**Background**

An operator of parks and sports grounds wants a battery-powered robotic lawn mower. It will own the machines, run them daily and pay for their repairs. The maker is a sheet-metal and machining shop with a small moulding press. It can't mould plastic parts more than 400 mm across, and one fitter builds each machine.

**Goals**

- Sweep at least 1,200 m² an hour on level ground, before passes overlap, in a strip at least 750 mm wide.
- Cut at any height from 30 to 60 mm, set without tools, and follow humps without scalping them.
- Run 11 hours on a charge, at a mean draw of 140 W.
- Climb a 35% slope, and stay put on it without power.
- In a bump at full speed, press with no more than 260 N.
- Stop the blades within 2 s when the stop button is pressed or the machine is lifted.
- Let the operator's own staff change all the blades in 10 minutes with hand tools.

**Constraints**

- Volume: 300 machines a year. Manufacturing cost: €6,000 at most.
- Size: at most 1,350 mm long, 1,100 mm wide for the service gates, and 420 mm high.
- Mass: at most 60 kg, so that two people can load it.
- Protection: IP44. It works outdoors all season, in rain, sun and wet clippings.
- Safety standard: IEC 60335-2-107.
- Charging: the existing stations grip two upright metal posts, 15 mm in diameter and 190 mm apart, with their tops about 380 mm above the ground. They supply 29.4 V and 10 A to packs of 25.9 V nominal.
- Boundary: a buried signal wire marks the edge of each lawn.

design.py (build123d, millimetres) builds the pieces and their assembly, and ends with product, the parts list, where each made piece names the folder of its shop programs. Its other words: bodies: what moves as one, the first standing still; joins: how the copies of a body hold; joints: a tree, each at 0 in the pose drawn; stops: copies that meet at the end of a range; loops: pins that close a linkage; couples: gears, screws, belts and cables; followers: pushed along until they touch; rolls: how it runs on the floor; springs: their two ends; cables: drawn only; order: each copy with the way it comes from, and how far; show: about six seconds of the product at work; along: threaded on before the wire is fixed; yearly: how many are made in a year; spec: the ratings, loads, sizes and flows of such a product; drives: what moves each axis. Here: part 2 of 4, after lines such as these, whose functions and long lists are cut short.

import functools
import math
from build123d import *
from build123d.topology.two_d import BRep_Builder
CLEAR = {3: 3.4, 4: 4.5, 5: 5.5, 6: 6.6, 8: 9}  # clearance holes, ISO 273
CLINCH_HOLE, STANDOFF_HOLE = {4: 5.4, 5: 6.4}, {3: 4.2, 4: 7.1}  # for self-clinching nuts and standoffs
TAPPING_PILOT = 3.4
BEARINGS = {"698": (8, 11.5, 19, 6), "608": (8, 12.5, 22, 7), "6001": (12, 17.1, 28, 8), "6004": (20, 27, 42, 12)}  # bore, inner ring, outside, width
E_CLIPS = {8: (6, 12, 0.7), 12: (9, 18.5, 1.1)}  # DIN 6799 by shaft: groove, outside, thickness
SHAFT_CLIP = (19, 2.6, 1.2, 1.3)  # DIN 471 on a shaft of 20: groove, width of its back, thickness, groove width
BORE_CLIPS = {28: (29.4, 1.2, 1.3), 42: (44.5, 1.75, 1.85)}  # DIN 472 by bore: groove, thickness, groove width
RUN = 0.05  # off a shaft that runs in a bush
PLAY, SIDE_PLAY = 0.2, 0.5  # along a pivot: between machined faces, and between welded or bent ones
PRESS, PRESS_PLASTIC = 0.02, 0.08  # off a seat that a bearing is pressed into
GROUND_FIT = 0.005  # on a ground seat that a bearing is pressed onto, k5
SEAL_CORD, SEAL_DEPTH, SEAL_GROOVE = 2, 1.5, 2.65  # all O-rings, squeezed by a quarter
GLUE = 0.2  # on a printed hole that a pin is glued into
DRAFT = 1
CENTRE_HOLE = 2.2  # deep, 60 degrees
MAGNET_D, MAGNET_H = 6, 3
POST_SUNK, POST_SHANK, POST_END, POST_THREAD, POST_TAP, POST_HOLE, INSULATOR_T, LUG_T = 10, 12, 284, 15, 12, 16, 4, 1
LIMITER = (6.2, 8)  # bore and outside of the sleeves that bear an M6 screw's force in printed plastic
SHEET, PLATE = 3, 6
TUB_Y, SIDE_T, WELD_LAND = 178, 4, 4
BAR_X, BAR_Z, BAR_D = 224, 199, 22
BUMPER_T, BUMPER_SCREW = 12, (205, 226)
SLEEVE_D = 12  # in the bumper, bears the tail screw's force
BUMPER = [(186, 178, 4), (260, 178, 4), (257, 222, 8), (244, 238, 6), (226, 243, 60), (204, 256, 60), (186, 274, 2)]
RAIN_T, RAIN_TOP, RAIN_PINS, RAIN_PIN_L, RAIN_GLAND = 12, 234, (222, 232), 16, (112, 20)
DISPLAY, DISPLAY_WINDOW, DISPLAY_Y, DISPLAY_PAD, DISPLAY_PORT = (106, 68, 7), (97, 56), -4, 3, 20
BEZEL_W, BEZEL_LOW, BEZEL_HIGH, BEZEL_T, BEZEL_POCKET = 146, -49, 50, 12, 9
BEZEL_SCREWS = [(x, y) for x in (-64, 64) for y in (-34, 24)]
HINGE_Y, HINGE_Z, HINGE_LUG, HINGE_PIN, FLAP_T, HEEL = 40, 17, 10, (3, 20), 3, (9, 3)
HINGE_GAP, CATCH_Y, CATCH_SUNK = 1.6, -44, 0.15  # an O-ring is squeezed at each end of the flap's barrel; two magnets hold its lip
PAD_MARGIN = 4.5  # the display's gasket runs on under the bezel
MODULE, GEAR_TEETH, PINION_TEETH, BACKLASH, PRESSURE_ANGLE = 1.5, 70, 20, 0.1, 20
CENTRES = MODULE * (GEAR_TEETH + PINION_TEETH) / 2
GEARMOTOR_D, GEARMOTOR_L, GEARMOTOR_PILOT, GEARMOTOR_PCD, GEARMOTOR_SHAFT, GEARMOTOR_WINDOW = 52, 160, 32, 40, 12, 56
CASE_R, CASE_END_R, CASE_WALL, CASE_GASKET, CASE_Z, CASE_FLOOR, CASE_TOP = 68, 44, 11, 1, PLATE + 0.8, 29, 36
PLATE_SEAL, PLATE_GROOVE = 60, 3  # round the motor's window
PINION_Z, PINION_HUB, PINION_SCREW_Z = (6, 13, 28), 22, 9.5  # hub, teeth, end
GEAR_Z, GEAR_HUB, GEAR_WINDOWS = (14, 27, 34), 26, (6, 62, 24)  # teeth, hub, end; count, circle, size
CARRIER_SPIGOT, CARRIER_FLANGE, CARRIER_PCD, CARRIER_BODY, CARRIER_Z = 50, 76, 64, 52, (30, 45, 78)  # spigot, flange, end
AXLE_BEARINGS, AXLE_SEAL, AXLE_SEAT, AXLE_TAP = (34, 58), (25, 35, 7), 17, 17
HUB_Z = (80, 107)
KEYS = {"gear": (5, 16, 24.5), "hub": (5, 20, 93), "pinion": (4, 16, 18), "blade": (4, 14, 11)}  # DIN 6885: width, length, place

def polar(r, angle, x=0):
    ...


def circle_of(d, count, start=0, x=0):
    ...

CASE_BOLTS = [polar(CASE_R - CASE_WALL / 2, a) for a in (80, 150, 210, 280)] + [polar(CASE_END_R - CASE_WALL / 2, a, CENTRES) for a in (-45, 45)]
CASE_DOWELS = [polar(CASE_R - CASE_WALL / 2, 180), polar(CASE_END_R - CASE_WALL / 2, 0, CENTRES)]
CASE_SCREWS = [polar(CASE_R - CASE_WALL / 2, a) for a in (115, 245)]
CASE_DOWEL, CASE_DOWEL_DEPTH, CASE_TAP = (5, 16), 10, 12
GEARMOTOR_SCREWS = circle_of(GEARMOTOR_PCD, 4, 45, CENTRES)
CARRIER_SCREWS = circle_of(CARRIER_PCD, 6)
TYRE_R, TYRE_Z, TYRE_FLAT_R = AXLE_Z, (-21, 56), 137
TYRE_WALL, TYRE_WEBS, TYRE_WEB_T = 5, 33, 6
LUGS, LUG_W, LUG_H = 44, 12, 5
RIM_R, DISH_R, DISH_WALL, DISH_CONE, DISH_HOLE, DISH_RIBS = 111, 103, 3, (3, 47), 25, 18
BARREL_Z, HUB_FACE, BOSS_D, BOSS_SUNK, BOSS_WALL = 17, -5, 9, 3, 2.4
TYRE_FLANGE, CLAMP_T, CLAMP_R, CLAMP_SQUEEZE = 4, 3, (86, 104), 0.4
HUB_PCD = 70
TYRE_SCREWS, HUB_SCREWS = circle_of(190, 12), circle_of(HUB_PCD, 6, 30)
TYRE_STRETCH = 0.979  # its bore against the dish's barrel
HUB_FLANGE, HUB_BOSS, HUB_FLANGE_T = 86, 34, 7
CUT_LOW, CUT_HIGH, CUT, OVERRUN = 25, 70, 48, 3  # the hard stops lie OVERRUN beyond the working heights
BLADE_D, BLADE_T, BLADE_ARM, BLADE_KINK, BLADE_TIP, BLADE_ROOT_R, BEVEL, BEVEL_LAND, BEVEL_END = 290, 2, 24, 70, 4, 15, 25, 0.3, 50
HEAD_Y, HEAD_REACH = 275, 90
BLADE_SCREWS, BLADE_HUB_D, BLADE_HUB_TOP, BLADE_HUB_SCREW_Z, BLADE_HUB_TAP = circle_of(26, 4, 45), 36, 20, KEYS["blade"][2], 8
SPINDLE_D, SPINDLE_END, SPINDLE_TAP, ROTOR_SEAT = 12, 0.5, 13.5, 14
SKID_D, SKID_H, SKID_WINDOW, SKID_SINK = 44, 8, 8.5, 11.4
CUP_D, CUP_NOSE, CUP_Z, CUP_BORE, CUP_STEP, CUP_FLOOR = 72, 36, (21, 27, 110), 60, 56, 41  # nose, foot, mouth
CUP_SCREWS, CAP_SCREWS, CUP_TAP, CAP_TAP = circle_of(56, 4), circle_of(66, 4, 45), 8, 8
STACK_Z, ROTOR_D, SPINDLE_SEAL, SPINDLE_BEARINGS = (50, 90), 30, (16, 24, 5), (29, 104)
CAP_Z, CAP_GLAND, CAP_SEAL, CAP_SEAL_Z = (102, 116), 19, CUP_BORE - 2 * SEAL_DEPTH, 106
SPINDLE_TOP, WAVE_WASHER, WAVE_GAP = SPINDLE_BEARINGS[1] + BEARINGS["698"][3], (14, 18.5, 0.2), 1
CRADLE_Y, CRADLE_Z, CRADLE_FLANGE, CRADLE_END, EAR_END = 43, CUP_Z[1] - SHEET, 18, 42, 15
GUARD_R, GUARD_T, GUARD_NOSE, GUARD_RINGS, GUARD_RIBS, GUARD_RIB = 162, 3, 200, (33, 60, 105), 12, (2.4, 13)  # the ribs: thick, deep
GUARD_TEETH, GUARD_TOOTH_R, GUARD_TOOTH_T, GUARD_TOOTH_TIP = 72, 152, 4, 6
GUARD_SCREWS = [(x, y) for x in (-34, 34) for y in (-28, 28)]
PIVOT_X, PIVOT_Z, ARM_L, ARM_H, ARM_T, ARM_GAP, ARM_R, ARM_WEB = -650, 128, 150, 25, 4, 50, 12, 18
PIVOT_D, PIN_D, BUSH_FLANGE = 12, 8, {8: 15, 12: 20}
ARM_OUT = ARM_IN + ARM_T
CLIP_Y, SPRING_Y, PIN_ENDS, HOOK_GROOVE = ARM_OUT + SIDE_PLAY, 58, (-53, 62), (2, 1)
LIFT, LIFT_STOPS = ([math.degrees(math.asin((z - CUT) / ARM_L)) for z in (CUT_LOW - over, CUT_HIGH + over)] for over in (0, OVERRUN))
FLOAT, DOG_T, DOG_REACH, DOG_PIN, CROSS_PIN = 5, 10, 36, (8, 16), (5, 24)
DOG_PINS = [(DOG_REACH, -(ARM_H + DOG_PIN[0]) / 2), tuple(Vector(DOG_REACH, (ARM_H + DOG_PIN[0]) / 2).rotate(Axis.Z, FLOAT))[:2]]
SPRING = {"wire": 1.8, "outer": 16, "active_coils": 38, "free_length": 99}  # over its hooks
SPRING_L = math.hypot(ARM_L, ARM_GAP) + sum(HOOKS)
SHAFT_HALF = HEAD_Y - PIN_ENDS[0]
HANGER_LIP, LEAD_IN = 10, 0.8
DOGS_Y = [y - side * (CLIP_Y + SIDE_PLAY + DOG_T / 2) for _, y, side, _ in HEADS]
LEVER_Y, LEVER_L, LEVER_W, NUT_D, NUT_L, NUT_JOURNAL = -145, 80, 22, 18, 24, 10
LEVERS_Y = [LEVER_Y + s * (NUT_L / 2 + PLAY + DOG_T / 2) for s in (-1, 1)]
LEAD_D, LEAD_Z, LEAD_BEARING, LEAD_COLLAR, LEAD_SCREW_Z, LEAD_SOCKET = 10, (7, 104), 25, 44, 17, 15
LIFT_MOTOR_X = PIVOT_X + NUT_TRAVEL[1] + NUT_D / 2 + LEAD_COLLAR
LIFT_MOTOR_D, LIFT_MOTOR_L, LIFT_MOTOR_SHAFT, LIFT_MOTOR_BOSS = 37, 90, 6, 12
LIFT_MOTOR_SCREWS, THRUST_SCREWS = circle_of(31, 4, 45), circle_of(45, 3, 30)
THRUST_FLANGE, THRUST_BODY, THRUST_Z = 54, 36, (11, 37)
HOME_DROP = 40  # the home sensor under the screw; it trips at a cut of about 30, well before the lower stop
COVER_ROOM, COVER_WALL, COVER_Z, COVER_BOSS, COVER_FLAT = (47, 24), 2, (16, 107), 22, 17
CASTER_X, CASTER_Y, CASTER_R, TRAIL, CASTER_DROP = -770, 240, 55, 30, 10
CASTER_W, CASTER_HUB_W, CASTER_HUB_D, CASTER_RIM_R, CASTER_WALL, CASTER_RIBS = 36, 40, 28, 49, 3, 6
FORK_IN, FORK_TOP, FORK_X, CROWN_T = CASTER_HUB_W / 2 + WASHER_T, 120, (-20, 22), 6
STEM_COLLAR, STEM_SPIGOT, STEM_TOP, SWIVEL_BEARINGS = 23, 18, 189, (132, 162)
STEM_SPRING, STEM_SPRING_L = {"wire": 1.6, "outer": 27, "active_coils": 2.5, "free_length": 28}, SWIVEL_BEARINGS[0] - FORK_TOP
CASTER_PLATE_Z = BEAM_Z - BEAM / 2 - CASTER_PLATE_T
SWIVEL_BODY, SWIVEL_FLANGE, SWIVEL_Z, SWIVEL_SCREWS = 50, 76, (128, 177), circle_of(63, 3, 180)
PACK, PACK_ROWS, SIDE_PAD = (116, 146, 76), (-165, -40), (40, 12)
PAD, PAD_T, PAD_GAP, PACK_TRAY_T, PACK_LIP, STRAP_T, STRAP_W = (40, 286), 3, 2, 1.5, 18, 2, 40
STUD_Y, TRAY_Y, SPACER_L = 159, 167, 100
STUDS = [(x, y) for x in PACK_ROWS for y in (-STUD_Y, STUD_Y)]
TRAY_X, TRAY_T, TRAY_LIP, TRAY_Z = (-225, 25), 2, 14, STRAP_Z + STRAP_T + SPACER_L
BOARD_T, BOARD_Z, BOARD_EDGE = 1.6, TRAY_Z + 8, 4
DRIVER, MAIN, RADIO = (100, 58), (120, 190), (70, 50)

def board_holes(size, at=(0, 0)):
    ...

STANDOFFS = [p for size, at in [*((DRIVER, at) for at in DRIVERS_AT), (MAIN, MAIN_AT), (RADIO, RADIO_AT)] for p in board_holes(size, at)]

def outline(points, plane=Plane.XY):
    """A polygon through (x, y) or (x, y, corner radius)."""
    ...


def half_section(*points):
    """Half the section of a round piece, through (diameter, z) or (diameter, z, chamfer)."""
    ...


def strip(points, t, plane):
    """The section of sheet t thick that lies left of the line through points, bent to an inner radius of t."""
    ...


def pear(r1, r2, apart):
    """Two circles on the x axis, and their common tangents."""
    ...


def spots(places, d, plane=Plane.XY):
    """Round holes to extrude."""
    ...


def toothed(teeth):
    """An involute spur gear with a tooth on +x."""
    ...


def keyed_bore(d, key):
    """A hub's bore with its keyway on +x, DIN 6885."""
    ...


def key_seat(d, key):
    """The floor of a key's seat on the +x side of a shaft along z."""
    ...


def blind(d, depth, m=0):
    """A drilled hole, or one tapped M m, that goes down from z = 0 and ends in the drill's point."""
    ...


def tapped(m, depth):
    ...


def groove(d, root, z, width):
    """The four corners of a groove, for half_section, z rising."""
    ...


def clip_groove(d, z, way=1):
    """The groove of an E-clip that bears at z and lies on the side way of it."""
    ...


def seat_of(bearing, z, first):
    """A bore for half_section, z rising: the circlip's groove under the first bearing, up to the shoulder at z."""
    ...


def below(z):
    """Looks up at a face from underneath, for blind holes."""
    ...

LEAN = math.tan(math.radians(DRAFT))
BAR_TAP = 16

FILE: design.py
def make_tail_bar():
    with BuildPart() as bar:
        revolve(half_section((0, 0), (BAR_D, 0, 0.5), (BAR_D, 2 * TUB_Y, 0.5), (0, 2 * TUB_Y)), Axis.Z)
        with Locations(below(0), Pos(0, 0, 2 * TUB_Y)):
            add(tapped(8, BAR_TAP), mode=Mode.SUBTRACT)
    return bar.part


BUMPER_PILOT = 9


def bumper(side):
    """Flat, with y upward; the pilot hole is in the face that lies on the cheek."""
    with BuildPart() as part:
        extrude(outline(BUMPER), BUMPER_T)
        with Locations((BAR_X, BAR_Z)):
            Hole((SLEEVE_D + PLAY) / 2)
        with Locations(Pos(*BUMPER_SCREW) * (below(0) if side < 0 else Pos(0, 0, BUMPER_T))):
            add(blind(TAPPING_PILOT, BUMPER_PILOT), mode=Mode.SUBTRACT)
    return part.part


def make_left_bumper():
    return bumper(-1)


def make_right_bumper():
    return bumper(1)


def make_rain_holder():
    """A collar on the tail bar with two electrodes; y is upward."""
    x, y = BUMPER_SCREW
    with BuildPart() as holder:
        extrude(outline([(BAR_X - 15, BAR_Z - 15, 14), (BAR_X + 15, BAR_Z - 15, 14), (BAR_X + 15, RAIN_TOP, 3), (x - 8, RAIN_TOP, 6), (x - 8, y - 10, 6), (BAR_X - 15, BAR_Z + 4, 6)]), RAIN_T)
        with Locations((BAR_X, BAR_Z)):
            Hole((BAR_D + 0.4) / 2)
        with Locations(BUMPER_SCREW):
            Hole(CLEAR[4] / 2)
        with Locations(*(Location((x, RAIN_TOP, RAIN_T / 2), (-90, 0, 0)) for x in RAIN_PINS)):
            add(blind(4 + GLUE, RAIN_PIN_L - 4), mode=Mode.SUBTRACT)
        with Locations((sum(RAIN_PINS) / 2, RAIN_TOP - 9, RAIN_T)):  # the leads' pocket
            Box(16, 5, RAIN_T, mode=Mode.SUBTRACT)
    return holder.part


def make_bezel():
    """Holds the display on the rear wall, and the flap's hinge."""
    with BuildPart() as bezel:
        extrude(outline([(x, y, 5) for x, y in ((-BEZEL_W / 2, BEZEL_LOW), (BEZEL_W / 2, BEZEL_LOW), (BEZEL_W / 2, BEZEL_HIGH), (-BEZEL_W / 2, BEZEL_HIGH))]), BEZEL_T)
        for x in (-BEZEL_W / 2, BEZEL_W / 2 - HINGE_LUG):
            extrude(outline([(HINGE_Y - 5, BEZEL_T), (HINGE_Y + 5, BEZEL_T), (HINGE_Y + 5, HINGE_Z + 5, 4.5), (HINGE_Y - 5, HINGE_Z + 5, 4.5)], Plane.YZ.offset(x)), HINGE_LUG)
        extrude(spots([(HINGE_Y, HINGE_Z)], HINGE_PIN[0] + GLUE, Plane.YZ), BEZEL_W, both=True, mode=Mode.SUBTRACT)
        with Locations((0, DISPLAY_Y)):
            Box(DISPLAY[0] + 1, DISPLAY[1] + 1, 2 * BEZEL_POCKET, mode=Mode.SUBTRACT)
            Box(*DISPLAY_WINDOW, 2 * BEZEL_T, mode=Mode.SUBTRACT)
            Box(*(size + 2 * PAD_MARGIN + 0.4 for size in DISPLAY[:2]), 2 * (BEZEL_POCKET - DISPLAY[2]), mode=Mode.SUBTRACT)
        with Locations(*((x, y, BEZEL_T) for x, y in BEZEL_SCREWS)):
            CounterBoreHole(CLEAR[4] / 2, 4, 4.5)
        extrude(spots([(0, CATCH_Y)], MAGNET_D + GLUE, Plane.XY.offset(BEZEL_T)), -MAGNET_H - CATCH_SUNK, mode=Mode.SUBTRACT)
    return bezel.part


def make_display_pad():
    """Closed-cell EPDM: seals bezel and display on the wall."""
    with BuildPart() as pad:
        with BuildSketch():
            Rectangle(*(size + 2 * PAD_MARGIN for size in DISPLAY[:2]))
            RectangleRounded(DISPLAY[0] - 24, DISPLAY[1] - 24, 4, mode=Mode.SUBTRACT)
        extrude(amount=DISPLAY_PAD)
    return pad.part


def make_flap():
    """About its hinge; the heel stops it when open, and a magnet lies in the grip at its lip."""
    drop, barrel, catch = BEZEL_T - HINGE_Z, BEZEL_W / 2 - HINGE_LUG - HINGE_GAP, CATCH_Y - HINGE_Y
    with BuildPart() as flap:
        extrude(outline([(-BEZEL_W / 2, BEZEL_LOW - HINGE_Y - 4, 6), (BEZEL_W / 2, BEZEL_LOW - HINGE_Y - 4, 6), (BEZEL_W / 2, -7, 2), (-BEZEL_W / 2, -7, 2)], Plane.XY.offset(drop)), FLAP_T)
        extrude(spots([(0, 0)], 9, Plane.YZ), barrel, both=True)
        extrude(outline([(-9, drop + 0.6), (-2, drop + 1.4), (-2, 3), (-9, drop + FLAP_T)], Plane.YZ), barrel, both=True)
        Box(40, 2 * HEEL[1], HEEL[0], align=(Align.CENTER, Align.CENTER, Align.MIN))
        with BuildSketch(Plane.XY.offset(drop)):
            with Locations((0, catch)):
                SlotOverall(36, 11)
        extrude(amount=FLAP_T + 2)
        extrude(spots([(0, catch)], MAGNET_D + GLUE, Plane.XY.offset(drop)), MAGNET_H + CATCH_SUNK, mode=Mode.SUBTRACT)
        for side in (-1, 1):
            extrude(spots([(0, 0)], HINGE_PIN[0] + 0.4, Plane.YZ.offset(side * barrel)), -side * 11, mode=Mode.SUBTRACT)
    return flap.part


# ---------------------------------------------------------------- wheel drives
def make_motor_plate():
    with BuildPart() as plate:
        extrude(pear(CASE_R, CASE_END_R, CENTRES), PLATE)
        for places, d in (([(CENTRES, 0)], GEARMOTOR_PILOT), (CASE_BOLTS + GEARMOTOR_SCREWS, CLEAR[5]), (CASE_DOWELS, CASE_DOWEL[0])):
            with Locations(*places):
                Hole(d / 2)
        with Locations(*(Pos(p) * below(0) for p in CASE_SCREWS)):
            CounterSinkHole(CLEAR[4] / 2, 9.2 / 2, counter_sink_angle=90)
        with BuildSketch():
            with Locations((CENTRES, 0)):
                Circle((PLATE_SEAL + SEAL_CORD + PLATE_GROOVE) / 2)
                Circle((PLATE_SEAL + SEAL_CORD - PLATE_GROOVE) / 2, mode=Mode.SUBTRACT)
        extrude(amount=SEAL_DEPTH, mode=Mode.SUBTRACT)
    return plate.part


def case_room():
    return pear(CASE_R - CASE_WALL, CASE_END_R - CASE_WALL, CENTRES)


def make_case_gasket():
    with BuildPart() as gasket:
        extrude(pear(CASE_R, CASE_END_R, CENTRES), CASE_GASKET)
        extrude(case_room(), CASE_GASKET, mode=Mode.SUBTRACT)
        with Locations(*CASE_BOLTS, *CASE_DOWELS, *CASE_SCREWS):
            Hole(CLEAR[5] / 2)
    return gasket.part


def make_gear_case():
    """Packed with grease when it is shut."""
    with BuildPart() as case:
        extrude(Pos(0, 0, CASE_Z) * pear(CASE_R, CASE_END_R, CENTRES), CASE_TOP - CASE_Z)
        extrude(case_room(), CASE_FLOOR, mode=Mode.SUBTRACT)
        for places, d in (([(0, 0)], CARRIER_SPIGOT), (CASE_BOLTS, CLEAR[5]), (CARRIER_SCREWS, 5)):
            with Locations(*places):
                Hole(d / 2)
        for places, hole in ((CASE_DOWELS, blind(CASE_DOWEL[0], CASE_DOWEL_DEPTH + 1)), (CASE_SCREWS, tapped(4, CASE_TAP))):
            with Locations(*(Pos(p) * below(CASE_Z) for p in places)):
                add(hole, mode=Mode.SUBTRACT)
    return case.part


def make_carrier():
    """Takes two 6004 and the axle's seal."""
    start, flange, end = CARRIER_Z
    shoulder = AXLE_BEARINGS[1] + BEARINGS["6004"][3]
    with BuildPart() as carrier:
        revolve(half_section((BEARINGS["6004"][2] - PRESS, start, 0.6), *seat_of("6004", shoulder, AXLE_BEARINGS[0]), (AXLE_SEAL[1], shoulder), (AXLE_SEAL[1], end, 0.6), (CARRIER_BODY, end, 1.5),
                             (CARRIER_BODY, flange), (CARRIER_FLANGE, flange, 0.6), (CARRIER_FLANGE, CASE_TOP, 0.3), (CARRIER_SPIGOT - 0.03, CASE_TOP), (CARRIER_SPIGOT - 0.03, start, 0.6)), Axis.Z)
        with Locations(*CARRIER_SCREWS):
            Hole(CLEAR[5] / 2)
    return carrier.part


AXLE_ENDS = (GEAR_Z[0] + 0.5, HUB_Z[1] - 0.5)


def make_axle():
    bore, width = BEARINGS["6004"][0] + GROUND_FIT, BEARINGS["6004"][3]
    seat, collar = AXLE_SEAT - 0.02, AXLE_BEARINGS[1] + width
    with BuildPart() as axle:
        revolve(half_section((0, AXLE_ENDS[0]), (seat, AXLE_ENDS[0], 0.6), (seat, GEAR_Z[2] + 0.5), (bore, GEAR_Z[2] + 0.5, 0.6), (bore, collar), (AXLE_SEAL[0], collar, 0.6),
                             (AXLE_SEAL[0], HUB_Z[0], 0.8), (seat, HUB_Z[0]), (seat, AXLE_ENDS[1], 0.6), (0, AXLE_ENDS[1])), Axis.Z)
        for key in ("gear", "hub"):
            extrude(key_seat(AXLE_SEAT, key), 5, mode=Mode.SUBTRACT)
        with Locations(below(AXLE_ENDS[0]), Pos(0, 0, AXLE_ENDS[1])):
            add(tapped(8, AXLE_TAP), mode=Mode.SUBTRACT)
    return axle.part


def spacer(bearing, length):
    """A sleeve between two inner rings."""
    bore, ring, _, _ = BEARINGS[bearing]
    with BuildPart() as sleeve:
        revolve(half_section((bore + 0.5, 0), (math.floor(ring) - 1 + (bore < 10), 0, 0.3), (math.floor(ring) - 1 + (bore < 10), length, 0.3), (bore + 0.5, length)), Axis.Z)
    return sleeve.part


def make_axle_spacer():
    return spacer("6004", AXLE_BEARINGS[1] - AXLE_BEARINGS[0] - BEARINGS["6004"][3])


def make_gear():
    start, hub, end = GEAR_Z
    with BuildPart() as gear:
        extrude(Pos(0, 0, start) * toothed(GEAR_TEETH), hub - start, dir=(0, 0, 1))
        revolve(half_section((0, hub), (GEAR_HUB, hub), (GEAR_HUB, end, 0.5), (0, end)), Axis.Z)
        revolve(half_section((0, start), (AXLE_SEAT + 1, start), (AXLE_SEAT, start + 0.5), (AXLE_SEAT, end - 0.5), (AXLE_SEAT + 1, end), (0, end)), Axis.Z, mode=Mode.SUBTRACT)
        extrude(keyed_bore(AXLE_SEAT, KEYS["gear"][0]), end, mode=Mode.SUBTRACT)
        with Locations(*circle_of(GEAR_WINDOWS[1], GEAR_WINDOWS[0], 30)):
            Hole(GEAR_WINDOWS[2] / 2)
    return gear.part


def make_pinion():
    start, teeth, end = PINION_Z
    with BuildPart() as pinion:
        extrude(Pos(0, 0, teeth) * toothed(PINION_TEETH), end - teeth, dir=(0, 0, 1))
        revolve(half_section((0, start), (PINION_HUB, start, 0.3), (PINION_HUB, teeth), (0, teeth)), Axis.Z)
        revolve(half_section((0, start), (GEARMOTOR_SHAFT + 1, start), (GEARMOTOR_SHAFT, start + 0.5), (0, start + 0.5)), Axis.Z, mode=Mode.SUBTRACT)
        extrude(keyed_bore(GEARMOTOR_SHAFT, KEYS["pinion"][0]), end, mode=Mode.SUBTRACT)
        extrude(spots([(0, PINION_SCREW_Z)], 4, Plane.XZ), PINION_HUB, mode=Mode.SUBTRACT)
    return pinion.part


# ---------------------------------------------------------------- drive wheels
def make_wheel_hub():
    """The dish's bosses sit in its flange as dogs."""
    start, back = HUB_Z[0] - HUB_Z[1], HUB_FACE - HUB_FLANGE_T
    with BuildPart() as hub:
        revolve(half_section((AXLE_SEAT, start, 0.6), (HUB_BOSS, start, 0.6), (HUB_BOSS, back), (HUB_FLANGE, back, 0.5), (HUB_FLANGE, HUB_FACE, 0.5), (DISH_HOLE - 0.3, HUB_FACE),
                             (DISH_HOLE - 0.3, 0, 0.5), (AXLE_SEAT, 0)), Axis.Z)
        extrude(keyed_bore(AXLE_SEAT, KEYS["hub"][0]), start, mode=Mode.SUBTRACT)
        with Locations(*((x, y, HUB_FACE) for x, y in HUB_SCREWS)):
            CounterBoreHole(CLEAR[4] / 2, (BOSS_D + PLAY) / 2, BOSS_SUNK)
    return hub.part


def cone_z(r, lift=0):
    """The height of the dish's cone at radius r."""
    return DISH_CONE[0] + lift + (r - DISH_HOLE / 2) * (DISH_CONE[1] - DISH_CONE[0]) / (DISH_R - DISH_HOLE / 2)


def barrel_d(z):
    """The tyre's seat, with its draft."""
    return 2 * (DISH_R + DISH_WALL - (TYRE_Z[1] - z) * LEAN / 2)


def make_dish():
    rim, sleeve, back = TYRE_Z[1], DISH_HOLE / 2 + DISH_WALL, -1.1 * DISH_WALL
    with BuildPart() as dish:
        revolve(half_section((DISH_HOLE, HUB_FACE), (2 * sleeve - 0.4, HUB_FACE), (2 * sleeve, cone_z(sleeve, back)), (2 * DISH_R, cone_z(DISH_R, back)), (2 * DISH_R + 0.6, BARREL_Z),
                             (barrel_d(BARREL_Z), BARREL_Z), (barrel_d(rim), rim), (2 * RIM_R, rim), (2 * RIM_R, rim + DISH_WALL, 1), (2 * DISH_R + 0.5, rim + DISH_WALL, 1),
                             (2 * DISH_R, DISH_CONE[1]), (DISH_HOLE + 0.3, DISH_CONE[0])), Axis.Z)
        # Fine ribs on the face, which flare at the rim
        with BuildPart(mode=Mode.PRIVATE) as ribs:
            with PolarLocations(0, DISH_RIBS):
                add(extrude(outline([(18, -0.7), (88, -0.7), (DISH_R + 1, -6), (DISH_R + 1, 6), (88, 0.7), (18, 0.7)]), rim, mode=Mode.PRIVATE))
            revolve(half_section((30, cone_z(15, -1)), (2 * DISH_R + 2, cone_z(DISH_R + 1, -1)), (2 * DISH_R + 2, cone_z(DISH_R + 1, 1.2)), (30, cone_z(15, 1.2))), Axis.Z, mode=Mode.INTERSECT)
        add(ribs.part)
        # A ring wall ties the hub's bosses together, and stands on the hub's flange
        near, far = HUB_PCD / 2 - BOSS_WALL / 2, HUB_PCD / 2 + BOSS_WALL / 2
        revolve(half_section((2 * near + 0.4, HUB_FACE), (2 * far - 0.4, HUB_FACE), (2 * far, cone_z(far, -2)), (2 * near, cone_z(near, -2))), Axis.Z)
        # Bosses behind it, each on a rib: from, to
        for places, face, sunk, start, end in ((HUB_SCREWS, HUB_FACE, BOSS_SUNK, sleeve - 1, 62), (TYRE_SCREWS, BARREL_Z, 0, DISH_R - 8, DISH_R + 1)):
            r, foot = math.hypot(*places[0]), face - sunk
            with BuildPart(mode=Mode.PRIVATE) as boss:
                extrude(spots([(r, 0)], BOSS_D, Plane.XY.offset(foot)), rim, taper=-DRAFT / 2)
                extrude(outline([(start, -0.8), (end, -0.8), (end, 0.8), (start, 0.8)], Plane.XY.offset(face + 1)), rim, taper=-DRAFT / 2)
                inside, heel = min(start, r - BOSS_D), min(end, r + BOSS_D)
                revolve(half_section((2 * inside, foot), (2 * heel, foot), (2 * end, cone_z(end, -2)), (2 * inside, cone_z(inside, -2))), Axis.Z, mode=Mode.INTERSECT)
            with PolarLocations(0, len(places), math.degrees(math.atan2(places[0][1], places[0][0]))):
                add(boss.part)
            extrude(spots(places, TAPPING_PILOT + 0.1, Plane.XY.offset(foot)), cone_z(r - 2, back) - foot, taper=DRAFT / 2, mode=Mode.SUBTRACT)
    return dish.part


TYRE_MID = sum(TYRE_Z) / 2
CLAMP_Z = BARREL_Z - TYRE_FLANGE + CLAMP_SQUEEZE - CLAMP_T


def make_tyre():
    """Airless, 70 Shore A: a tread on webs, open toward the chassis. Its sleeve lies on the dish and on the tyre ring, over its whole width."""
    inner, outer = TYRE_Z
    tread, flange, sleeve = 2 * (TYRE_R - LUG_H), BARREL_Z - TYRE_FLANGE, 2 * RIM_R
    with BuildPart() as tyre:
        revolve(half_section((2 * CLAMP_R[0], flange), (2 * CLAMP_R[1] - 1, flange), (2 * CLAMP_R[1], inner), (sleeve - 2, inner), (sleeve - 2, outer - TYRE_WALL, 2), (tread - 2 * TYRE_WALL, outer - TYRE_WALL, 6), (tread - 2 * TYRE_WALL, inner),
                             (tread, inner, 1.5), (tread, outer - 9), (2 * TYRE_FLAT_R + 4, outer - 1.5), (2 * TYRE_FLAT_R, outer - 1.5), (2 * TYRE_FLAT_R, outer), (TYRE_STRETCH * barrel_d(outer), outer),
                             (TYRE_STRETCH * barrel_d(BARREL_Z), BARREL_Z), (2 * CLAMP_R[0], BARREL_Z)), Axis.Z)
        web = outline([(RIM_R - 2, inner + 1), (TYRE_R - LUG_H - 4, inner + 1), (TYRE_R - LUG_H - 4, outer - 10), (TYRE_FLAT_R, outer - 4), (RIM_R - 2, outer - 4)], Plane.XZ)
        with PolarLocations(0, TYRE_WEBS):
            add(extrude(web, TYRE_WEB_T / 2, both=True, mode=Mode.PRIVATE))
        # Two staggered rows of lugs that run over the shoulders
        pitch = 360 / LUGS
        width = math.degrees(LUG_W / TYRE_R)
        rows = (half_section((tread - 4, TYRE_MID), (2 * TYRE_R, TYRE_MID), (2 * TYRE_R, outer - 9), (tread - 2, outer - 2), (2 * TYRE_FLAT_R + 8, outer - 1), (2 * TYRE_FLAT_R + 8, outer - 5), (tread - 4, outer - 10)),
                half_section((tread - 4, inner + 1), (tread + 2, inner + 1), (2 * TYRE_R, inner + 7), (2 * TYRE_R, TYRE_MID), (tread - 4, TYRE_MID)))
        for row, section in enumerate(rows):
            lug = revolve(section, Axis.Z, width, mode=Mode.PRIVATE)
            with PolarLocations(0, LUGS, (row * pitch - width) / 2):
                add(lug)
        with Locations(*TYRE_SCREWS):
            Hole(CLEAR[4] / 2)
    return tyre.part


def make_tyre_ring():
    """The rim's inner half: it clamps the tyre's flange on the dish, and its barrel carries the inner half of the tread."""
    bore, d, edge = 2 * CLAMP_R[0], 2 * CLAMP_R[1], TYRE_Z[0] + 1 - CLAMP_Z
    with BuildPart() as ring:
        revolve(half_section((bore, 0), (d - 2 * CLAMP_T, 0, 1), (d - 2 * CLAMP_T + 1, edge), (d + 1, edge), (d, CLAMP_T, 1.5), (bore, CLAMP_T)), Axis.Z)
        extrude(spots(TYRE_SCREWS, CLEAR[4]), CLAMP_T, mode=Mode.SUBTRACT)
    return ring.part


# ---------------------------------------------------------------- cutter heads
BLADE_TIP_X = math.sqrt(BLADE_D ** 2 / 4 - BLADE_TIP ** 2)


def blade_edges():
    """The eight cutting edges, each drawn on past the tip and the kink; the metal lies to their left."""
    slope = (BLADE_ARM - BLADE_TIP) / (BLADE_TIP_X - BLADE_KINK)
    tip, root = (Vector(x, BLADE_ARM - slope * (x - BLADE_KINK)) for x in (BLADE_D / 2 + 4, BEVEL_END))
    pair = [(tip, root), (Vector(root.X, -root.Y), Vector(tip.X, -tip.Y))]
    return [tuple(p.rotate(Axis.Z, a) for p in edge) for a in range(0, 360, 90) for edge in pair]


def make_blade():
    """A four-point star, ground on both edges of each point so that it cuts either way round."""
    arm = [(BLADE_KINK, -BLADE_ARM, 0), (BLADE_TIP_X, -BLADE_TIP, 0), (BLADE_TIP_X, BLADE_TIP, 0), (BLADE_KINK, BLADE_ARM, 0), (BLADE_ARM, BLADE_ARM, BLADE_ROOT_R)]
    with BuildPart() as blade:
        extrude(outline([(*tuple(Vector(x, y).rotate(Axis.Z, a))[:2], r) for a in range(0, 360, 90) for x, y, r in arm]), BLADE_T)
        Hole((SPINDLE_D + 0.2) / 2)
        with Locations(*BLADE_SCREWS):
            Hole(CLEAR[4] / 2)
        rise = math.tan(math.radians(BEVEL))
        for a, b in blade_edges():
            across = Plane(a, x_dir=Vector(0, 0, 1).cross(b - a), z_dir=b - a)
            extrude(outline([(-0.5, BEVEL_LAND - 0.5 * rise), (6, BEVEL_LAND + 6 * rise), (-0.5, BEVEL_LAND + 6 * rise)], across), (b - a).length, mode=Mode.SUBTRACT)
    return blade.part


def make_blade_hub():
    """Keyed on the spindle; its lip runs round the cup's nose and slings off grass."""
    top, lip = BLADE_HUB_TOP, CUP_NOSE + 2
    with BuildPart() as hub:
        revolve(half_section((SPINDLE_D, BLADE_T), (BLADE_HUB_D, BLADE_T, 0.5), (BLADE_HUB_D, top - 3), (lip + 4, top), (lip + 4, top + 3), (lip, top + 3), (lip, top), (SPINDLE_D, top, 0.5)), Axis.Z)
        with Locations(*(Pos(p) * below(BLADE_T) for p in BLADE_SCREWS)):
            add(tapped(4, BLADE_HUB_TAP), mode=Mode.SUBTRACT)
        extrude(keyed_bore(SPINDLE_D, KEYS["blade"][0]), top, mode=Mode.SUBTRACT)
        extrude(spots([(0, BLADE_HUB_SCREW_Z)], 4, Plane.YZ), BLADE_HUB_D, mode=Mode.SUBTRACT)
    return hub.part


def make_skid():
    """The head rides on it over a hump. The spindle's end screw draws it, the blade, the hub, the seal's sleeve and the lower bearing against the spindle's collar;
    the heads of the blade's screws lie sunk in it, and keep it from turning."""
    with BuildPart() as skid:
        revolve(half_section((0, -SKID_H), (SKID_D - 28, -SKID_H), (SKID_D - 12, 2 - SKID_H), (SKID_D, -1.5), (SKID_D, 0), (0, 0)), Axis.Z)
        with Locations(below(-SKID_H)):
            CounterSinkHole(CLEAR[5] / 2, SKID_SINK / 2, counter_sink_angle=90)
        with Locations(*BLADE_SCREWS):
            Hole(SKID_WINDOW / 2)
    return skid.part


def make_seal_sleeve():
    """Lies between hub and bearing; the seal runs on it."""
    d, end = SPINDLE_SEAL[0], SPINDLE_BEARINGS[0]
    with BuildPart() as sleeve:
        revolve(half_section((SPINDLE_D, BLADE_HUB_TOP), (d, BLADE_HUB_TOP, 0.2), (d, end, 0.5), (SPINDLE_D, end, 0.3)), Axis.Z)
    return sleeve.part


def make_spindle():
    lower, upper = (BEARINGS[name][0] + GROUND_FIT for name in ("6001", "698"))
    seat, collar = SPINDLE_D - 0.02, SPINDLE_BEARINGS[0] + BEARINGS["6001"][3]
    with BuildPart() as spindle:
        revolve(half_section((0, SPINDLE_END), (seat, SPINDLE_END, 0.5), (seat, SPINDLE_BEARINGS[0]), (lower, SPINDLE_BEARINGS[0]), (lower, collar), (16, collar, 0.3), (16, STACK_Z[0], 0.3),
                             (ROTOR_SEAT - 0.04, STACK_Z[0]), (ROTOR_SEAT - 0.04, STACK_Z[1] + 2, 0.5), (11, STACK_Z[1] + 2), (11, SPINDLE_BEARINGS[1], 0.3), (upper, SPINDLE_BEARINGS[1]),
                             (upper, SPINDLE_TOP, 0.5), (0, SPINDLE_TOP)), Axis.Z)
        extrude(key_seat(SPINDLE_D, "blade"), 5, mode=Mode.SUBTRACT)
        with Locations(below(SPINDLE_END)):
            add(tapped(5, SPINDLE_TAP), mode=Mode.SUBTRACT)
    return spindle.part


def make_motor_cup():
    """The lower bearing is pressed in first, by its outer ring, and a circlip locates it."""
    nose, foot, mouth = CUP_Z
    seat, (root, _, slot) = BEARINGS["6001"][2] - PRESS, BORE_CLIPS[28]
    with BuildPart() as cup:
        revolve(half_section((SPINDLE_SEAL[1], nose, 0.5), (CUP_NOSE, nose, 0.6), (CUP_NOSE, foot), (CUP_D, foot, 0.6), (CUP_D, mouth, 0.4), (CUP_BORE, mouth, 0.8), (CUP_BORE, STACK_Z[0]),
                             (CUP_STEP, STACK_Z[0]), (CUP_STEP, CUP_FLOOR), (seat, CUP_FLOOR, 0.6), *groove(seat, root, SPINDLE_BEARINGS[0] + BEARINGS["6001"][3], slot)[::-1],
                             (seat, SPINDLE_BEARINGS[0]), (SPINDLE_SEAL[1], SPINDLE_BEARINGS[0])), Axis.Z)
        with Locations(*(Pos(p) * below(foot) for p in CUP_SCREWS)):
            add(tapped(4, CUP_TAP + 1), mode=Mode.SUBTRACT)
        with Locations(*((x, y, mouth) for x, y in CAP_SCREWS)):
            add(tapped(3, CAP_TAP), mode=Mode.SUBTRACT)
    return cup.part


def make_motor_cap():
    """The upper bearing floats in it, G7, under a wave washer."""
    start, top = CAP_Z
    spigot, seat, floor = CUP_BORE - 0.04, BEARINGS["698"][2] + 0.02, SPINDLE_TOP + WAVE_GAP
    with BuildPart() as cap:
        revolve(half_section((0, floor), (seat, floor), (seat, start, 0.6), (spigot, start, 0.8), *groove(spigot, CAP_SEAL, CAP_SEAL_Z - SEAL_GROOVE / 2, SEAL_GROOVE),
                             (spigot, CUP_Z[2]), (CUP_D, CUP_Z[2], 0.4), (CUP_D, top, 0.6), (0, top)), Axis.Z)
        with Locations(*((x, y, top) for x, y in CAP_SCREWS)):
            Hole(CLEAR[3] / 2)
        with Locations((-CAP_GLAND, 0, top)):
            Hole(16 / 2)
    return cap.part


PINS_Z = (PIVOT_Z - CUT, PIVOT_Z + ARM_GAP - CUT)


def make_cradle():
    """Carries a blade motor."""
    half, far = CRADLE_Y + SHEET, HEAD_REACH + ARM_R + SHEET
    with BuildPart() as cradle:
        extrude(outline([(x, y, 4) for x, y in ((-CRADLE_END - SHEET, -half), (far, -half), (far, half), (-CRADLE_END - SHEET, half))], Plane.XY.offset(CRADLE_Z)), SHEET)
        for places, d in (([(0, 0)], CUP_NOSE + 0.4), (CUP_SCREWS, CLEAR[4]), (GUARD_SCREWS, CLINCH_HOLE[4]), ([(HEAD_REACH - 12, 0)], 40)):
            extrude(spots(places, d), CRADLE_Z + SHEET, mode=Mode.SUBTRACT)
    return cradle.part


def make_cradle_ear():
    """Welded on the cradle, and hung on the two arms; flat, with y upward."""
    foot, top, flange = CRADLE_Z + SHEET, PINS_Z[1] + ARM_R, CRADLE_Z + CRADLE_FLANGE
    near, far = HEAD_REACH - ARM_R, HEAD_REACH + ARM_R
    with BuildPart() as ear:
        extrude(outline([(-EAR_END, foot), (far, foot), (far, top, ARM_R - 1), (near, top, ARM_R - 1), (near, flange + 12, 10), (near - 30, flange, 20), (-EAR_END, flange, 4)]), SHEET)
        with Locations(*((HEAD_REACH, z) for z in PINS_Z)):
            Hole(PIN_D / 2)
    return ear.part


def guard_tooth(angle):
    """A tooth of the comb at this angle from straight ahead, drawn on +x. It ends as low as the skid; under the nose its front is a ramp."""
    reach, half, tip = max(GUARD_R, polar(GUARD_NOSE, angle)[0]) - 1, GUARD_TOOTH_T / 2, -CRADLE_Z - SKID_H
    with BuildPart() as tooth:
        extrude(outline([(GUARD_TOOTH_R, -half), (reach, -half), (reach, half), (GUARD_TOOTH_R, half)], Plane.XY.offset(-GUARD_T)), tip + GUARD_T, taper=0.75 * DRAFT)
        extrude(outline([(reach, -GUARD_T), (GUARD_TOOTH_R + GUARD_TOOTH_TIP, tip), (reach + 1, tip), (reach + 1, -GUARD_T)], Plane.XZ), GUARD_TOOTH_T, both=True, mode=Mode.SUBTRACT)
    return tooth.part


def make_guard():
    """A closed, ribbed deck with a comb round the blade's tips, too fine for a finger; it hangs down from z = 0, with its nose toward -x."""
    t, deep = GUARD_RIB
    with BuildPart() as guard:
        with BuildSketch():
            Circle(GUARD_R)
            with Locations((-GUARD_NOSE / 2, 0)):
                Circle(GUARD_NOSE / 2)
            Circle(GUARD_RINGS[0] - 0.5, mode=Mode.SUBTRACT)
            with Locations(*GUARD_SCREWS):
                Circle(CLEAR[4] / 2, mode=Mode.SUBTRACT)
        extrude(amount=-GUARD_T)
        for r in (*GUARD_RINGS, GUARD_TOOTH_R + 1):
            revolve(half_section((2 * r, -GUARD_T), (2 * (r + deep * LEAN), -GUARD_T - deep), (2 * (r + t - deep * LEAN), -GUARD_T - deep), (2 * (r + t), -GUARD_T)), Axis.Z)
        for start, angle in ((GUARD_RINGS[0], 0), (GUARD_RINGS[1], 180 / GUARD_RIBS)):
            rib = extrude(outline([(start + 1, -t / 2), (GUARD_TOOTH_R + 2, -t / 2), (GUARD_TOOTH_R + 2, t / 2), (start + 1, t / 2)], Plane.XY.offset(-GUARD_T)), -deep, taper=DRAFT, mode=Mode.PRIVATE)
            with PolarLocations(0, GUARD_RIBS, angle):
                add(rib)
        add([guard_tooth(angle).rotate(Axis.Z, 180 + angle) for angle in range(0, 360, 360 // GUARD_TEETH)])
    return guard.part


# ---------------------------------------------------------------- lift
def make_arm():
    """Flat bar, bent to a U in plan; about its front pivot."""
    web = ARM_L + ARM_WEB + ARM_T
    with BuildPart() as arm:
        extrude(strip([(-ARM_R, -ARM_OUT), (web, -ARM_OUT), (web, ARM_OUT), (-ARM_R, ARM_OUT)], ARM_T, Plane.XY), ARM_H / 2, both=True)
        for x, d in ((0, PIVOT_D), (ARM_L, PIN_D)):
            extrude(spots([(x, 0)], d + 2, Plane.XZ), ARM_OUT, both=True, mode=Mode.SUBTRACT)
    return arm.part


def pin(size):
    """Between two E-clips, with a groove for a spring's hook."""
    d, (width, depth) = size - RUN, HOOK_GROOVE
    with BuildPart() as part:
        revolve(half_section((0, PIN_ENDS[0]), (d, PIN_ENDS[0], 0.6), *clip_groove(d, -CLIP_Y, -1), *clip_groove(d, CLIP_Y), *groove(d, size - 2 * depth, SPRING_Y - width / 2, width),
                             (d, PIN_ENDS[1], 0.6), (0, PIN_ENDS[1])), Axis.Z)
    return part.part


def make_pivot_pin():
    return pin(PIVOT_D)


def make_head_pin():
    return pin(PIN_D)


def make_spring():
    """Takes two thirds of a head's weight; its hooks lie round the pins, which run along y."""
    wire, outer = SPRING["wire"], SPRING["outer"]
    with BuildPart() as spring:
        extrude(spots([(0, 0)], outer, Plane.XY.offset(outer - 1.25 * wire)), SPRING_L - 2 * outer + 2.5 * wire)
        Hole(outer / 2 - wire)
        for end, inward in ((0, 1), (SPRING_L, -1)):
            with Locations((0, 0, end + inward * outer / 2)):
                Torus((outer - wire) / 2, wire / 2, rotation=(90, 0, 0))
            with Locations((0, 0, end + inward * (outer - wire / 4))):
                Box(outer - wire, 1.2 * wire, wire)
    return spring.part

def make_lift_shaft():
    with BuildPart() as shaft:
        revolve(half_section((0, -SHAFT_HALF), (PIVOT_D - RUN, -SHAFT_HALF, 0.6), (PIVOT_D - RUN, SHAFT_HALF, 0.6), (0, SHAFT_HALF)), Axis.Z)
        extrude(spots([(0, y) for y in DOGS_Y], CROSS_PIN[0], Plane.XZ), PIVOT_D, both=True, mode=Mode.SUBTRACT)
        extrude(spots([(0, y) for y in LEVERS_Y], CROSS_PIN[0], Plane.YZ), PIVOT_D, both=True, mode=Mode.SUBTRACT)
    return shaft.part


def make_dog():
    """Its lower pin lifts an arm, its upper pin ends the arm's float; flat, with y upward."""
    (x0, y0), (x1, y1) = DOG_PINS
    with BuildPart() as dog:
        extrude(outline([(-ARM_R, -ARM_R, ARM_R - 1), (14, -ARM_R, 10), (x0 - 6, y0 - 7, 8), (x0 + 9, y0 - 7, 8), (x1 + 9, y1 + 9, 8), (x1 - 6, y1 + 9, 8), (14, ARM_R, 10), (-ARM_R, ARM_R, ARM_R - 1)]), DOG_T / 2, both=True)
        with Locations(below(-DOG_T / 2)):
            CounterSinkHole(PIVOT_D / 2, PIVOT_D / 2 + LEAD_IN, counter_sink_angle=90)
        with Locations(*DOG_PINS):
            Hole(DOG_PIN[0] / 2)
        extrude(spots([(0, 0)], CROSS_PIN[0], Plane.XZ), ARM_R, both=True, mode=Mode.SUBTRACT)
    return dog.part


def make_lever():
    """Flat, with y upward; the nut's journal runs in its slot."""
    half, slot = LEVER_W / 2, NUT_JOURNAL + 0.2
    with BuildPart() as lever:
        extrude(outline([(-ARM_R, -ARM_R, ARM_R - 1), (ARM_R, -ARM_R, ARM_R - 1), (ARM_R, 8, 10), (half, 20, 10), (half, LEVER_L + 9, 2), (-half, LEVER_L + 9, 2), (-half, 20, 10), (-ARM_R, 8, 10)]), DOG_T / 2, both=True)
        with Locations(below(-DOG_T / 2)):
            CounterSinkHole(PIVOT_D / 2, PIVOT_D / 2 + LEAD_IN, counter_sink_angle=90)
        with BuildSketch():
            with Locations((0, LEVER_L + 8)):
                SlotCenterToCenter(20, slot, rotation=90)
        extrude(amount=DOG_T, both=True, mode=Mode.SUBTRACT)
        extrude(spots([(0, 0)], CROSS_PIN[0], Plane.YZ), ARM_R, both=True, mode=Mode.SUBTRACT)
        with Locations(Location((half, LEVER_L - HOME_DROP, 0), (0, 90, 0))):
            add(blind(MAGNET_D + 0.1, MAGNET_H), mode=Mode.SUBTRACT)
    return lever.part


def make_lift_nut():
    """A trunnion along z, tapped across."""
    end, journal = NUT_L / 2 + DOG_T, NUT_JOURNAL
    with BuildPart() as nut:
        revolve(half_section((0, -end), (journal, -end, 0.6), (journal, -NUT_L / 2), (NUT_D, -NUT_L / 2, 0.5), (NUT_D, NUT_L / 2, 0.5), (journal, NUT_L / 2), (journal, end, 0.6), (0, end)), Axis.Z)
        extrude(spots([(0, 0)], LEAD_D, Plane.YZ), NUT_D, both=True, mode=Mode.SUBTRACT)
    return nut.part


def make_lift_screw():
    """M10, which locks itself; its collar is the lower hard stop."""
    start, end = LEAD_Z
    seat, _, _, width = BEARINGS["6001"]
    with BuildPart() as screw:
        revolve(half_section((0, start), (seat, start, 0.5), *clip_groove(seat, LEAD_BEARING, -1), (seat, LEAD_BEARING + width), (16, LEAD_BEARING + width, 0.3), (16, LEAD_COLLAR, 0.3),
                             (8, LEAD_COLLAR), (8, LEAD_COLLAR + 3.15), (LEAD_D, LEAD_COLLAR + 3.15), (LEAD_D, end, 1), (2 * CENTRE_HOLE * math.tan(math.radians(30)), end), (0, end - CENTRE_HOLE)), Axis.Z)
        with Locations(below(start)):
            add(blind(LIFT_MOTOR_SHAFT, LEAD_SOCKET), mode=Mode.SUBTRACT)
        extrude(spots([(0, LEAD_SCREW_Z)], 4, Plane.XZ), -seat, mode=Mode.SUBTRACT)
    return screw.part


def make_thrust_housing():
    flange, end = THRUST_Z
    bore, width = BEARINGS["6001"][2] - PRESS, BEARINGS["6001"][3]
    root, _, slot = BORE_CLIPS[round(bore)]
    with BuildPart() as housing:
        revolve(half_section((24, PLATE), (THRUST_FLANGE, PLATE, 0.4), (THRUST_FLANGE, flange, 0.4), (THRUST_BODY, flange), (THRUST_BODY, end, 0.6), (bore, end, 0.6),
                             *groove(bore, root, LEAD_BEARING + width, slot)[::-1], (bore, LEAD_BEARING), (24, LEAD_BEARING)), Axis.Z)
        with Locations(*THRUST_SCREWS):
            Hole(CLEAR[4] / 2)
        extrude(spots([(0, LEAD_SCREW_Z)], 6, Plane.XZ), -THRUST_BODY, mode=Mode.SUBTRACT)  # for the set screw's key; the cover's screw then shuts it
    return housing.part


def make_lift_cover():
    """Keeps clippings off the greased screw and nut. Its collar sits on the thrust housing, and the levers come in through two slots in its floor."""
    (start, end), (wide, high), collar = COVER_Z, COVER_ROOM, THRUST_Z[1] + SIDE_PLAY
    swing = LEVER_W / 2 + 1 - (LEVER_L - high / 2) * math.tan(math.radians(LIFT_STOPS[0]))
    with BuildPart() as cover:
        with BuildSketch(Plane.XY.offset(start)):
            RectangleRounded(wide + 2 * COVER_WALL, high + 2 * COVER_WALL, 2 * COVER_WALL)
        extrude(amount=end + COVER_WALL - start)
        extrude(spots([(0, 0)], THRUST_BODY + 6, Plane.XY.offset(start)), collar + COVER_WALL - start)
        extrude(outline([(-7, 0), (7, 0), (7, COVER_BOSS), (-7, COVER_BOSS)], Plane.XY.offset(THRUST_Z[0] + PLAY)), 13)
        with BuildSketch():
            RectangleRounded(wide, high, COVER_WALL)
        extrude(amount=end, mode=Mode.SUBTRACT)
        extrude(spots([(0, 0)], THRUST_BODY + PLAY), collar, mode=Mode.SUBTRACT)
        split(bisect_by=Plane((0, -COVER_FLAT, 0), z_dir=(0, 1, 0)))
        with Locations(*((LEVER_Y - y, -high / 2, LIFT_MOTOR_X - PIVOT_X) for y in LEVERS_Y)):
            Box(DOG_T + 1.6, 3 * COVER_WALL, 2 * swing, mode=Mode.SUBTRACT)
        extrude(spots([(0, LEAD_SCREW_Z)], LIMITER[1] + PLAY, Plane.XZ), -THRUST_BODY, mode=Mode.SUBTRACT)
    return cover.part


# ---------------------------------------------------------------- casters
def make_swivel_housing():
    """Takes two 6004; the stem's clip sinks into its top."""
    start, end = SWIVEL_Z
    _, _, outside, width = BEARINGS["6004"]
    shoulder, flange = SWIVEL_BEARINGS[1] + width, CASTER_PLATE_Z - PLATE
    with BuildPart() as housing:
        revolve(half_section((outside - PRESS, start, 0.6), *seat_of("6004", shoulder, SWIVEL_BEARINGS[0]), (outside - 5, shoulder), (outside - 5, end), (SWIVEL_BODY, end, 0.8), (SWIVEL_BODY, CASTER_PLATE_Z),
                             (SWIVEL_FLANGE, CASTER_PLATE_Z, 0.4), (SWIVEL_FLANGE, flange, 0.4), (SWIVEL_BODY, flange), (SWIVEL_BODY, start, 0.6)), Axis.Z)
        with Locations(*((x, y, flange) for x, y in SWIVEL_SCREWS)):
            Hole(CLEAR[5] / 2)
    return housing.part


def make_swivel_spacer():
    return spacer("6004", SWIVEL_BEARINGS[1] - SWIVEL_BEARINGS[0] - BEARINGS["6004"][3])


STEM_CLIP = SWIVEL_BEARINGS[1] + BEARINGS["6004"][3] + CASTER_DROP


def make_stem():
    """Slides down in its greased bearings when the nose is lifted; it is welded into the crown from below."""
    d, shoulder, spigot, (root, _, _, slot) = BEARINGS["6004"][0] - RUN, SWIVEL_BEARINGS[0], STEM_SPIGOT - 0.3, SHAFT_CLIP
    with BuildPart() as stem:
        revolve(half_section((0, FORK_TOP - CROWN_T), (spigot, FORK_TOP - CROWN_T, 0.5), (spigot, FORK_TOP), (STEM_COLLAR, FORK_TOP), (STEM_COLLAR, shoulder, 0.3), (d, shoulder),
                             *groove(d, root, STEM_CLIP, slot), (d, STEM_TOP, 0.6), (MAGNET_D + 0.1, STEM_TOP), (MAGNET_D + 0.1, STEM_TOP - MAGNET_H), (0, STEM_TOP - MAGNET_H)), Axis.Z)
    return stem.part


def make_stem_spring():
    """Drives the stem down, against grit, with a quarter of the caster's load."""
    with BuildPart() as spring:
        extrude(spots([(0, 0)], STEM_SPRING["outer"]), STEM_SPRING_L)
        Hole(STEM_SPRING["outer"] / 2 - STEM_SPRING["wire"])
    return spring.part


def make_fork_crown():
    half = FORK_IN + 2 * SHEET
    with BuildPart() as crown:
        extrude(outline([(x, y, 4) for x, y in ((FORK_X[0] - SHEET, -half), (FORK_X[1] + SHEET, -half), (FORK_X[1] + SHEET, half), (FORK_X[0] - SHEET, half))]), CROWN_T)
        Hole(STEM_SPIGOT / 2)
    return crown.part


def make_fork_leg():
    """Flat, with y upward."""
    top, knee = FORK_TOP - CROWN_T, FORK_TOP - 14
    with BuildPart() as leg:
        extrude(outline([(FORK_X[0], top), (FORK_X[0], knee, 6), (TRAIL - 8, CASTER_R - 13, 10), (TRAIL + 19, CASTER_R - 13, 10), (FORK_X[1], knee, 6), (FORK_X[1], top)]), SHEET)
        with Locations((TRAIL, CASTER_R)):
            Hole(8.2 / 2)
    return leg.part


CASTER_SEAT = BEARINGS["608"][2] - PRESS_PLASTIC


def make_caster_wheel(stock=0):
    """Takes two 608, which the bolt holds against their shoulders; stock is left in their seats for boring."""
    seat, width = CASTER_SEAT - 2 * stock, BEARINGS["608"][3]
    rim, hub, web = CASTER_W / 2, CASTER_HUB_W / 2, CASTER_WALL / 2
    half = [(18, 0), (18.4, hub - width), (seat, hub - width), (seat, hub, 0.5 + stock), (CASTER_HUB_D - 0.6, hub), (CASTER_HUB_D, web), (2 * (CASTER_RIM_R - CASTER_WALL), web),
            (2 * (CASTER_RIM_R - CASTER_WALL) + 0.4, rim), (2 * CASTER_RIM_R - 0.4, rim), (2 * CASTER_RIM_R, 0)]
    with BuildPart() as wheel:
        revolve(half_section(*half, *((p[0], -p[1], *p[2:]) for p in half[-2:0:-1])), Axis.Z)
        rib = outline([(CASTER_HUB_D / 2 - 1, -1), (CASTER_RIM_R - 1.5, -1), (CASTER_RIM_R - 1.5, 1), (CASTER_HUB_D / 2 - 1, 1)])
        ribs = [extrude(rib, side * 11, taper=DRAFT, mode=Mode.PRIVATE) for side in (-1, 1)]
        with PolarLocations(0, CASTER_RIBS):
            add(ribs)
    return wheel.part


def make_caster_tread():
    half = CASTER_W / 2
    with BuildPart() as tread:
        with BuildSketch(Plane.XZ):
            with BuildLine():
                ThreePointArc((CASTER_R - 3, -half), (CASTER_R, 0), (CASTER_R - 3, half))
                Polyline((CASTER_R - 3, half), (CASTER_RIM_R - 0.2, half), (CASTER_RIM_R, 0), (CASTER_RIM_R - 0.2, -half), (CASTER_R - 3, -half))
            make_face()
        revolve(axis=Axis.Z)
    return tread.part


def make_caster_spacer():
    return spacer("608", CASTER_HUB_W - 2 * BEARINGS["608"][3])


# ---------------------------------------------------------------- packs and boards
def make_pack_tray():
    half = PACK[0] / 2 + PAD_GAP + PACK_TRAY_T
    with BuildPart() as tray:
        extrude(strip([(-half, PACK_LIP), (-half, 0), (half, 0), (half, PACK_LIP)], PACK_TRAY_T, Plane.XZ), TRAY_Y, both=True)
        with Locations((0, -STUD_Y), (0, STUD_Y)):
            Hole(CLEAR[5] / 2)
    return tray.part


def make_pack_pad():
    with BuildPart() as pad:
        with BuildSketch():
            RectangleRounded(*PAD, 4)
        extrude(amount=PAD_T)
    return pad.part


def make_side_pad():
    """Takes up the tolerance of packs and bends."""
    with BuildPart() as pad:
        with BuildSketch():
            RectangleRounded(*SIDE_PAD, 2)
        extrude(amount=PAD_T)
    return pad.part


def make_pack_strap():
    leg, top = PACK[1] + PAD_GAP, PACK[2] + 2 * PAD_GAP
    with BuildPart() as strap:
        extrude(strip([(-TRAY_Y, 0), (-leg, 0), (-leg, top), (leg, top), (leg, 0), (TRAY_Y, 0)], STRAP_T, Plane.YZ), STRAP_W / 2, both=True)
        with Locations((0, -STUD_Y), (0, STUD_Y)):
            Hole(CLEAR[5] / 2)
    return strap.part


def make_board_tray():
    with BuildPart() as tray:
        extrude(strip([(TRAY_X[0], TRAY_LIP), (TRAY_X[0], 0), (TRAY_X[1], 0), (TRAY_X[1], TRAY_LIP)], TRAY_T, Plane.XZ), TRAY_Y, both=True)
        with Locations(*STUDS):
            Hole(CLEAR[5] / 2)
        with Locations(*STANDOFFS):
            Hole(STANDOFF_HOLE[3] / 2)
    return tray.part


def board(size):
    with BuildPart() as part:
        with BuildSketch():
            RectangleRounded(*size, 2)
            with Locations(*board_holes(size)):
                Circle(3.2 / 2, mode=Mode.SUBTRACT)
        extrude(amount=BOARD_T)
    return part.part


def make_driver_board():
    return board(DRIVER)


def make_main_board():
    return board(MAIN)


# ---------------------------------------------------------------- standard parts and bought units, to their catalogue sizes
HEADS_OF = {"ISO4762": {3: (5.5, 3), 4: (7, 4), 5: (8.5, 5), 8: (13, 8)}, "ISO7380": {4: (7.6, 2.2), 5: (9.5, 2.75), 6: (10.5, 3.3), 8: (14, 4.4)},
            "ISO7045": {3: (5.6, 2.4), 4: (8, 3.1)}, "TAPPING": {4.2: (8, 3.5)}, "ISO10642": {3: (6.72, 1.86), 4: (8.96, 2.48), 5: (11.2, 3.1)}}


def stack(*steps, bore=0):
    """A round part from steps of (diameter, from z, to z)."""
    with BuildPart() as part:
        revolve(half_section((bore, steps[0][1]), *(p for d, a, b in steps for p in ((d, a), (d, b))), (bore, steps[-1][2])), Axis.Z)
    return part.part


def make_screw(kind, d, length):
    head, high = HEADS_OF[kind][d]
    top = 0 if kind == "ISO10642" else high
    tip = [(0.8, -length), (d, 0.8 * d - length)] if kind == "TAPPING" else [(d, -length, 0.1 * d)]
    crown = {"ISO4762": [(d, 0), (head, 0), (head, high, 0.08 * d)], "ISO10642": [(d, -high), (head, 0)]}.get(kind, [(d, 0), (head, 0), (head, 0.2 * high), (0.85 * head, 0.6 * high), (0.5 * head, high)])
    with BuildPart() as screw:
        revolve(half_section((0, -length), *tip, *crown, (0, top)), Axis.Z)
        with BuildSketch(Plane.XY.offset(top)):
            RegularPolygon((0.46 if kind == "ISO4762" else 0.35) * d, 6)
        extrude(amount=-0.55 * high, mode=Mode.SUBTRACT)
    return screw.part


def make_set_screw(d, length):
    with BuildPart() as screw:
        revolve(half_section((0, -length), (d, -length, 0.12 * d), (d, 0), (0, 0)), Axis.Z)
        with BuildSketch():
            RegularPolygon(0.29 * d, 6)
        extrude(amount=-0.39 * length, mode=Mode.SUBTRACT)
    return screw.part


def make_nut(d, flats, high, collar=0):
    with BuildPart() as nut:
        with BuildSketch():
            RegularPolygon(flats / 2, 6, major_radius=False)
        extrude(amount=high)
        if collar:
            extrude(spots([(0, 0)], 0.9 * flats), high + collar)
        Hole(d / 2)
    return nut.part


def make_dowel(d, length):
    with BuildPart() as dowel:
        revolve(half_section((0, 0), (d, 0, 0.1 * d), (d, length, 0.1 * d), (0, length)), Axis.Z)
    return dowel.part


def make_spring_pin(d, length):
    """ISO 8752, as fitted; its slot is on +x."""
    with BuildPart() as pin:
        bore = d - 2 * {5: 1, 8: 1.5}[d]
        revolve(half_section((bore, 0), (d, 0, 0.1 * d), (d, length, 0.1 * d), (bore, length)), Axis.Z)
        Box(d, 0.1 * d, length, align=(Align.MIN, Align.CENTER, Align.MIN), mode=Mode.SUBTRACT)
    return pin.part


def make_bolt(d, flats, high, length):
    with BuildPart() as bolt:
        with BuildSketch():
            RegularPolygon(flats / 2, 6, major_radius=False)
        extrude(amount=high)
        revolve(half_section((0, -length), (d, -length, 0.1 * d), (d, 0), (0, 0)), Axis.Z)
    return bolt.part


def make_lug():
    """A ring terminal; its barrel points to -x."""
    with BuildPart() as lug:
        extrude(pear(6, 2.5, 12).rotate(Axis.Z, 180), LUG_T)
        extrude(spots([(0, 3)], 6.4, Plane.YZ.offset(-11)), -9)
        extrude(spots([(0, 3)], 4.2, Plane.YZ.offset(-13)), -7, mode=Mode.SUBTRACT)
        Hole(6.4 / 2)
    return lug.part


def ball_track(bearing):
    _, ring, outside, width = BEARINGS[bearing]
    ridge = (ring + outside) / 2
    return (ring, 0), (ring, 0.2 * width), (ridge, 0.35 * width), (ridge, 0.65 * width), (ring, 0.8 * width), (ring, width)


def make_inner_ring(bearing):
    bore, _, _, width = BEARINGS[bearing]
    with BuildPart() as part:
        revolve(half_section((bore, 0, 0.3), *ball_track(bearing), (bore, width, 0.3)), Axis.Z)
    return part.part


def make_outer_ring(bearing):
    _, _, outside, width = BEARINGS[bearing]
    with BuildPart() as part:
        revolve(half_section((outside, 0, 0.3), (outside, width, 0.3), *ball_track(bearing)[::-1]), Axis.Z)
    return part.part


def make_e_clip(shaft):
    root, outside, t = E_CLIPS[shaft]
    with BuildPart() as clip:
        with BuildSketch():
            Circle(outside / 2)
            Circle(root / 2, mode=Mode.SUBTRACT)
            Rectangle(outside, 0.85 * root, align=(Align.MIN, Align.CENTER), mode=Mode.SUBTRACT)
        extrude(amount=t)
    return clip.part


def make_bore_clip(bore):
    root, t, _ = BORE_CLIPS[bore]
    with BuildPart() as clip:
        with BuildSketch():
            Circle(root / 2)
            Circle(0.43 * bore, mode=Mode.SUBTRACT)
            Rectangle(bore, 0.25 * bore, align=(Align.MIN, Align.CENTER), mode=Mode.SUBTRACT)
        extrude(amount=-t)
    return clip.part


def make_shaft_clip():
    """It tapers from its back to its mouth."""
    root, back, t, _ = SHAFT_CLIP
    with BuildPart() as clip:
        with BuildSketch():
            with Locations((-back / 4, 0)):
                Circle(root / 2 + 0.75 * back)
            Circle(root / 2, mode=Mode.SUBTRACT)
            Rectangle(root, 3, align=(Align.MIN, Align.CENTER), mode=Mode.SUBTRACT)
        extrude(amount=t)
    return clip.part


def make_wave_washer():
    """Bowed further than its gap."""
    bore, outside, t = WAVE_WASHER
    r, rise = outside / 2, WAVE_GAP + 0.2 - t
    with BuildPart() as washer:
        with BuildSketch(Plane.XZ):
            with BuildLine():
                arcs = [ThreePointArc((-r, z), (0, z + rise), (r, z)) for z in (0, t)]
                Line(arcs[0] @ 0, arcs[1] @ 0)
                Line(arcs[0] @ 1, arcs[1] @ 1)
            make_face()
        extrude(amount=outside, both=True)
        add(stack((outside - 0.1, -1, 2 * WAVE_GAP), bore=bore), mode=Mode.INTERSECT)
    return washer.part
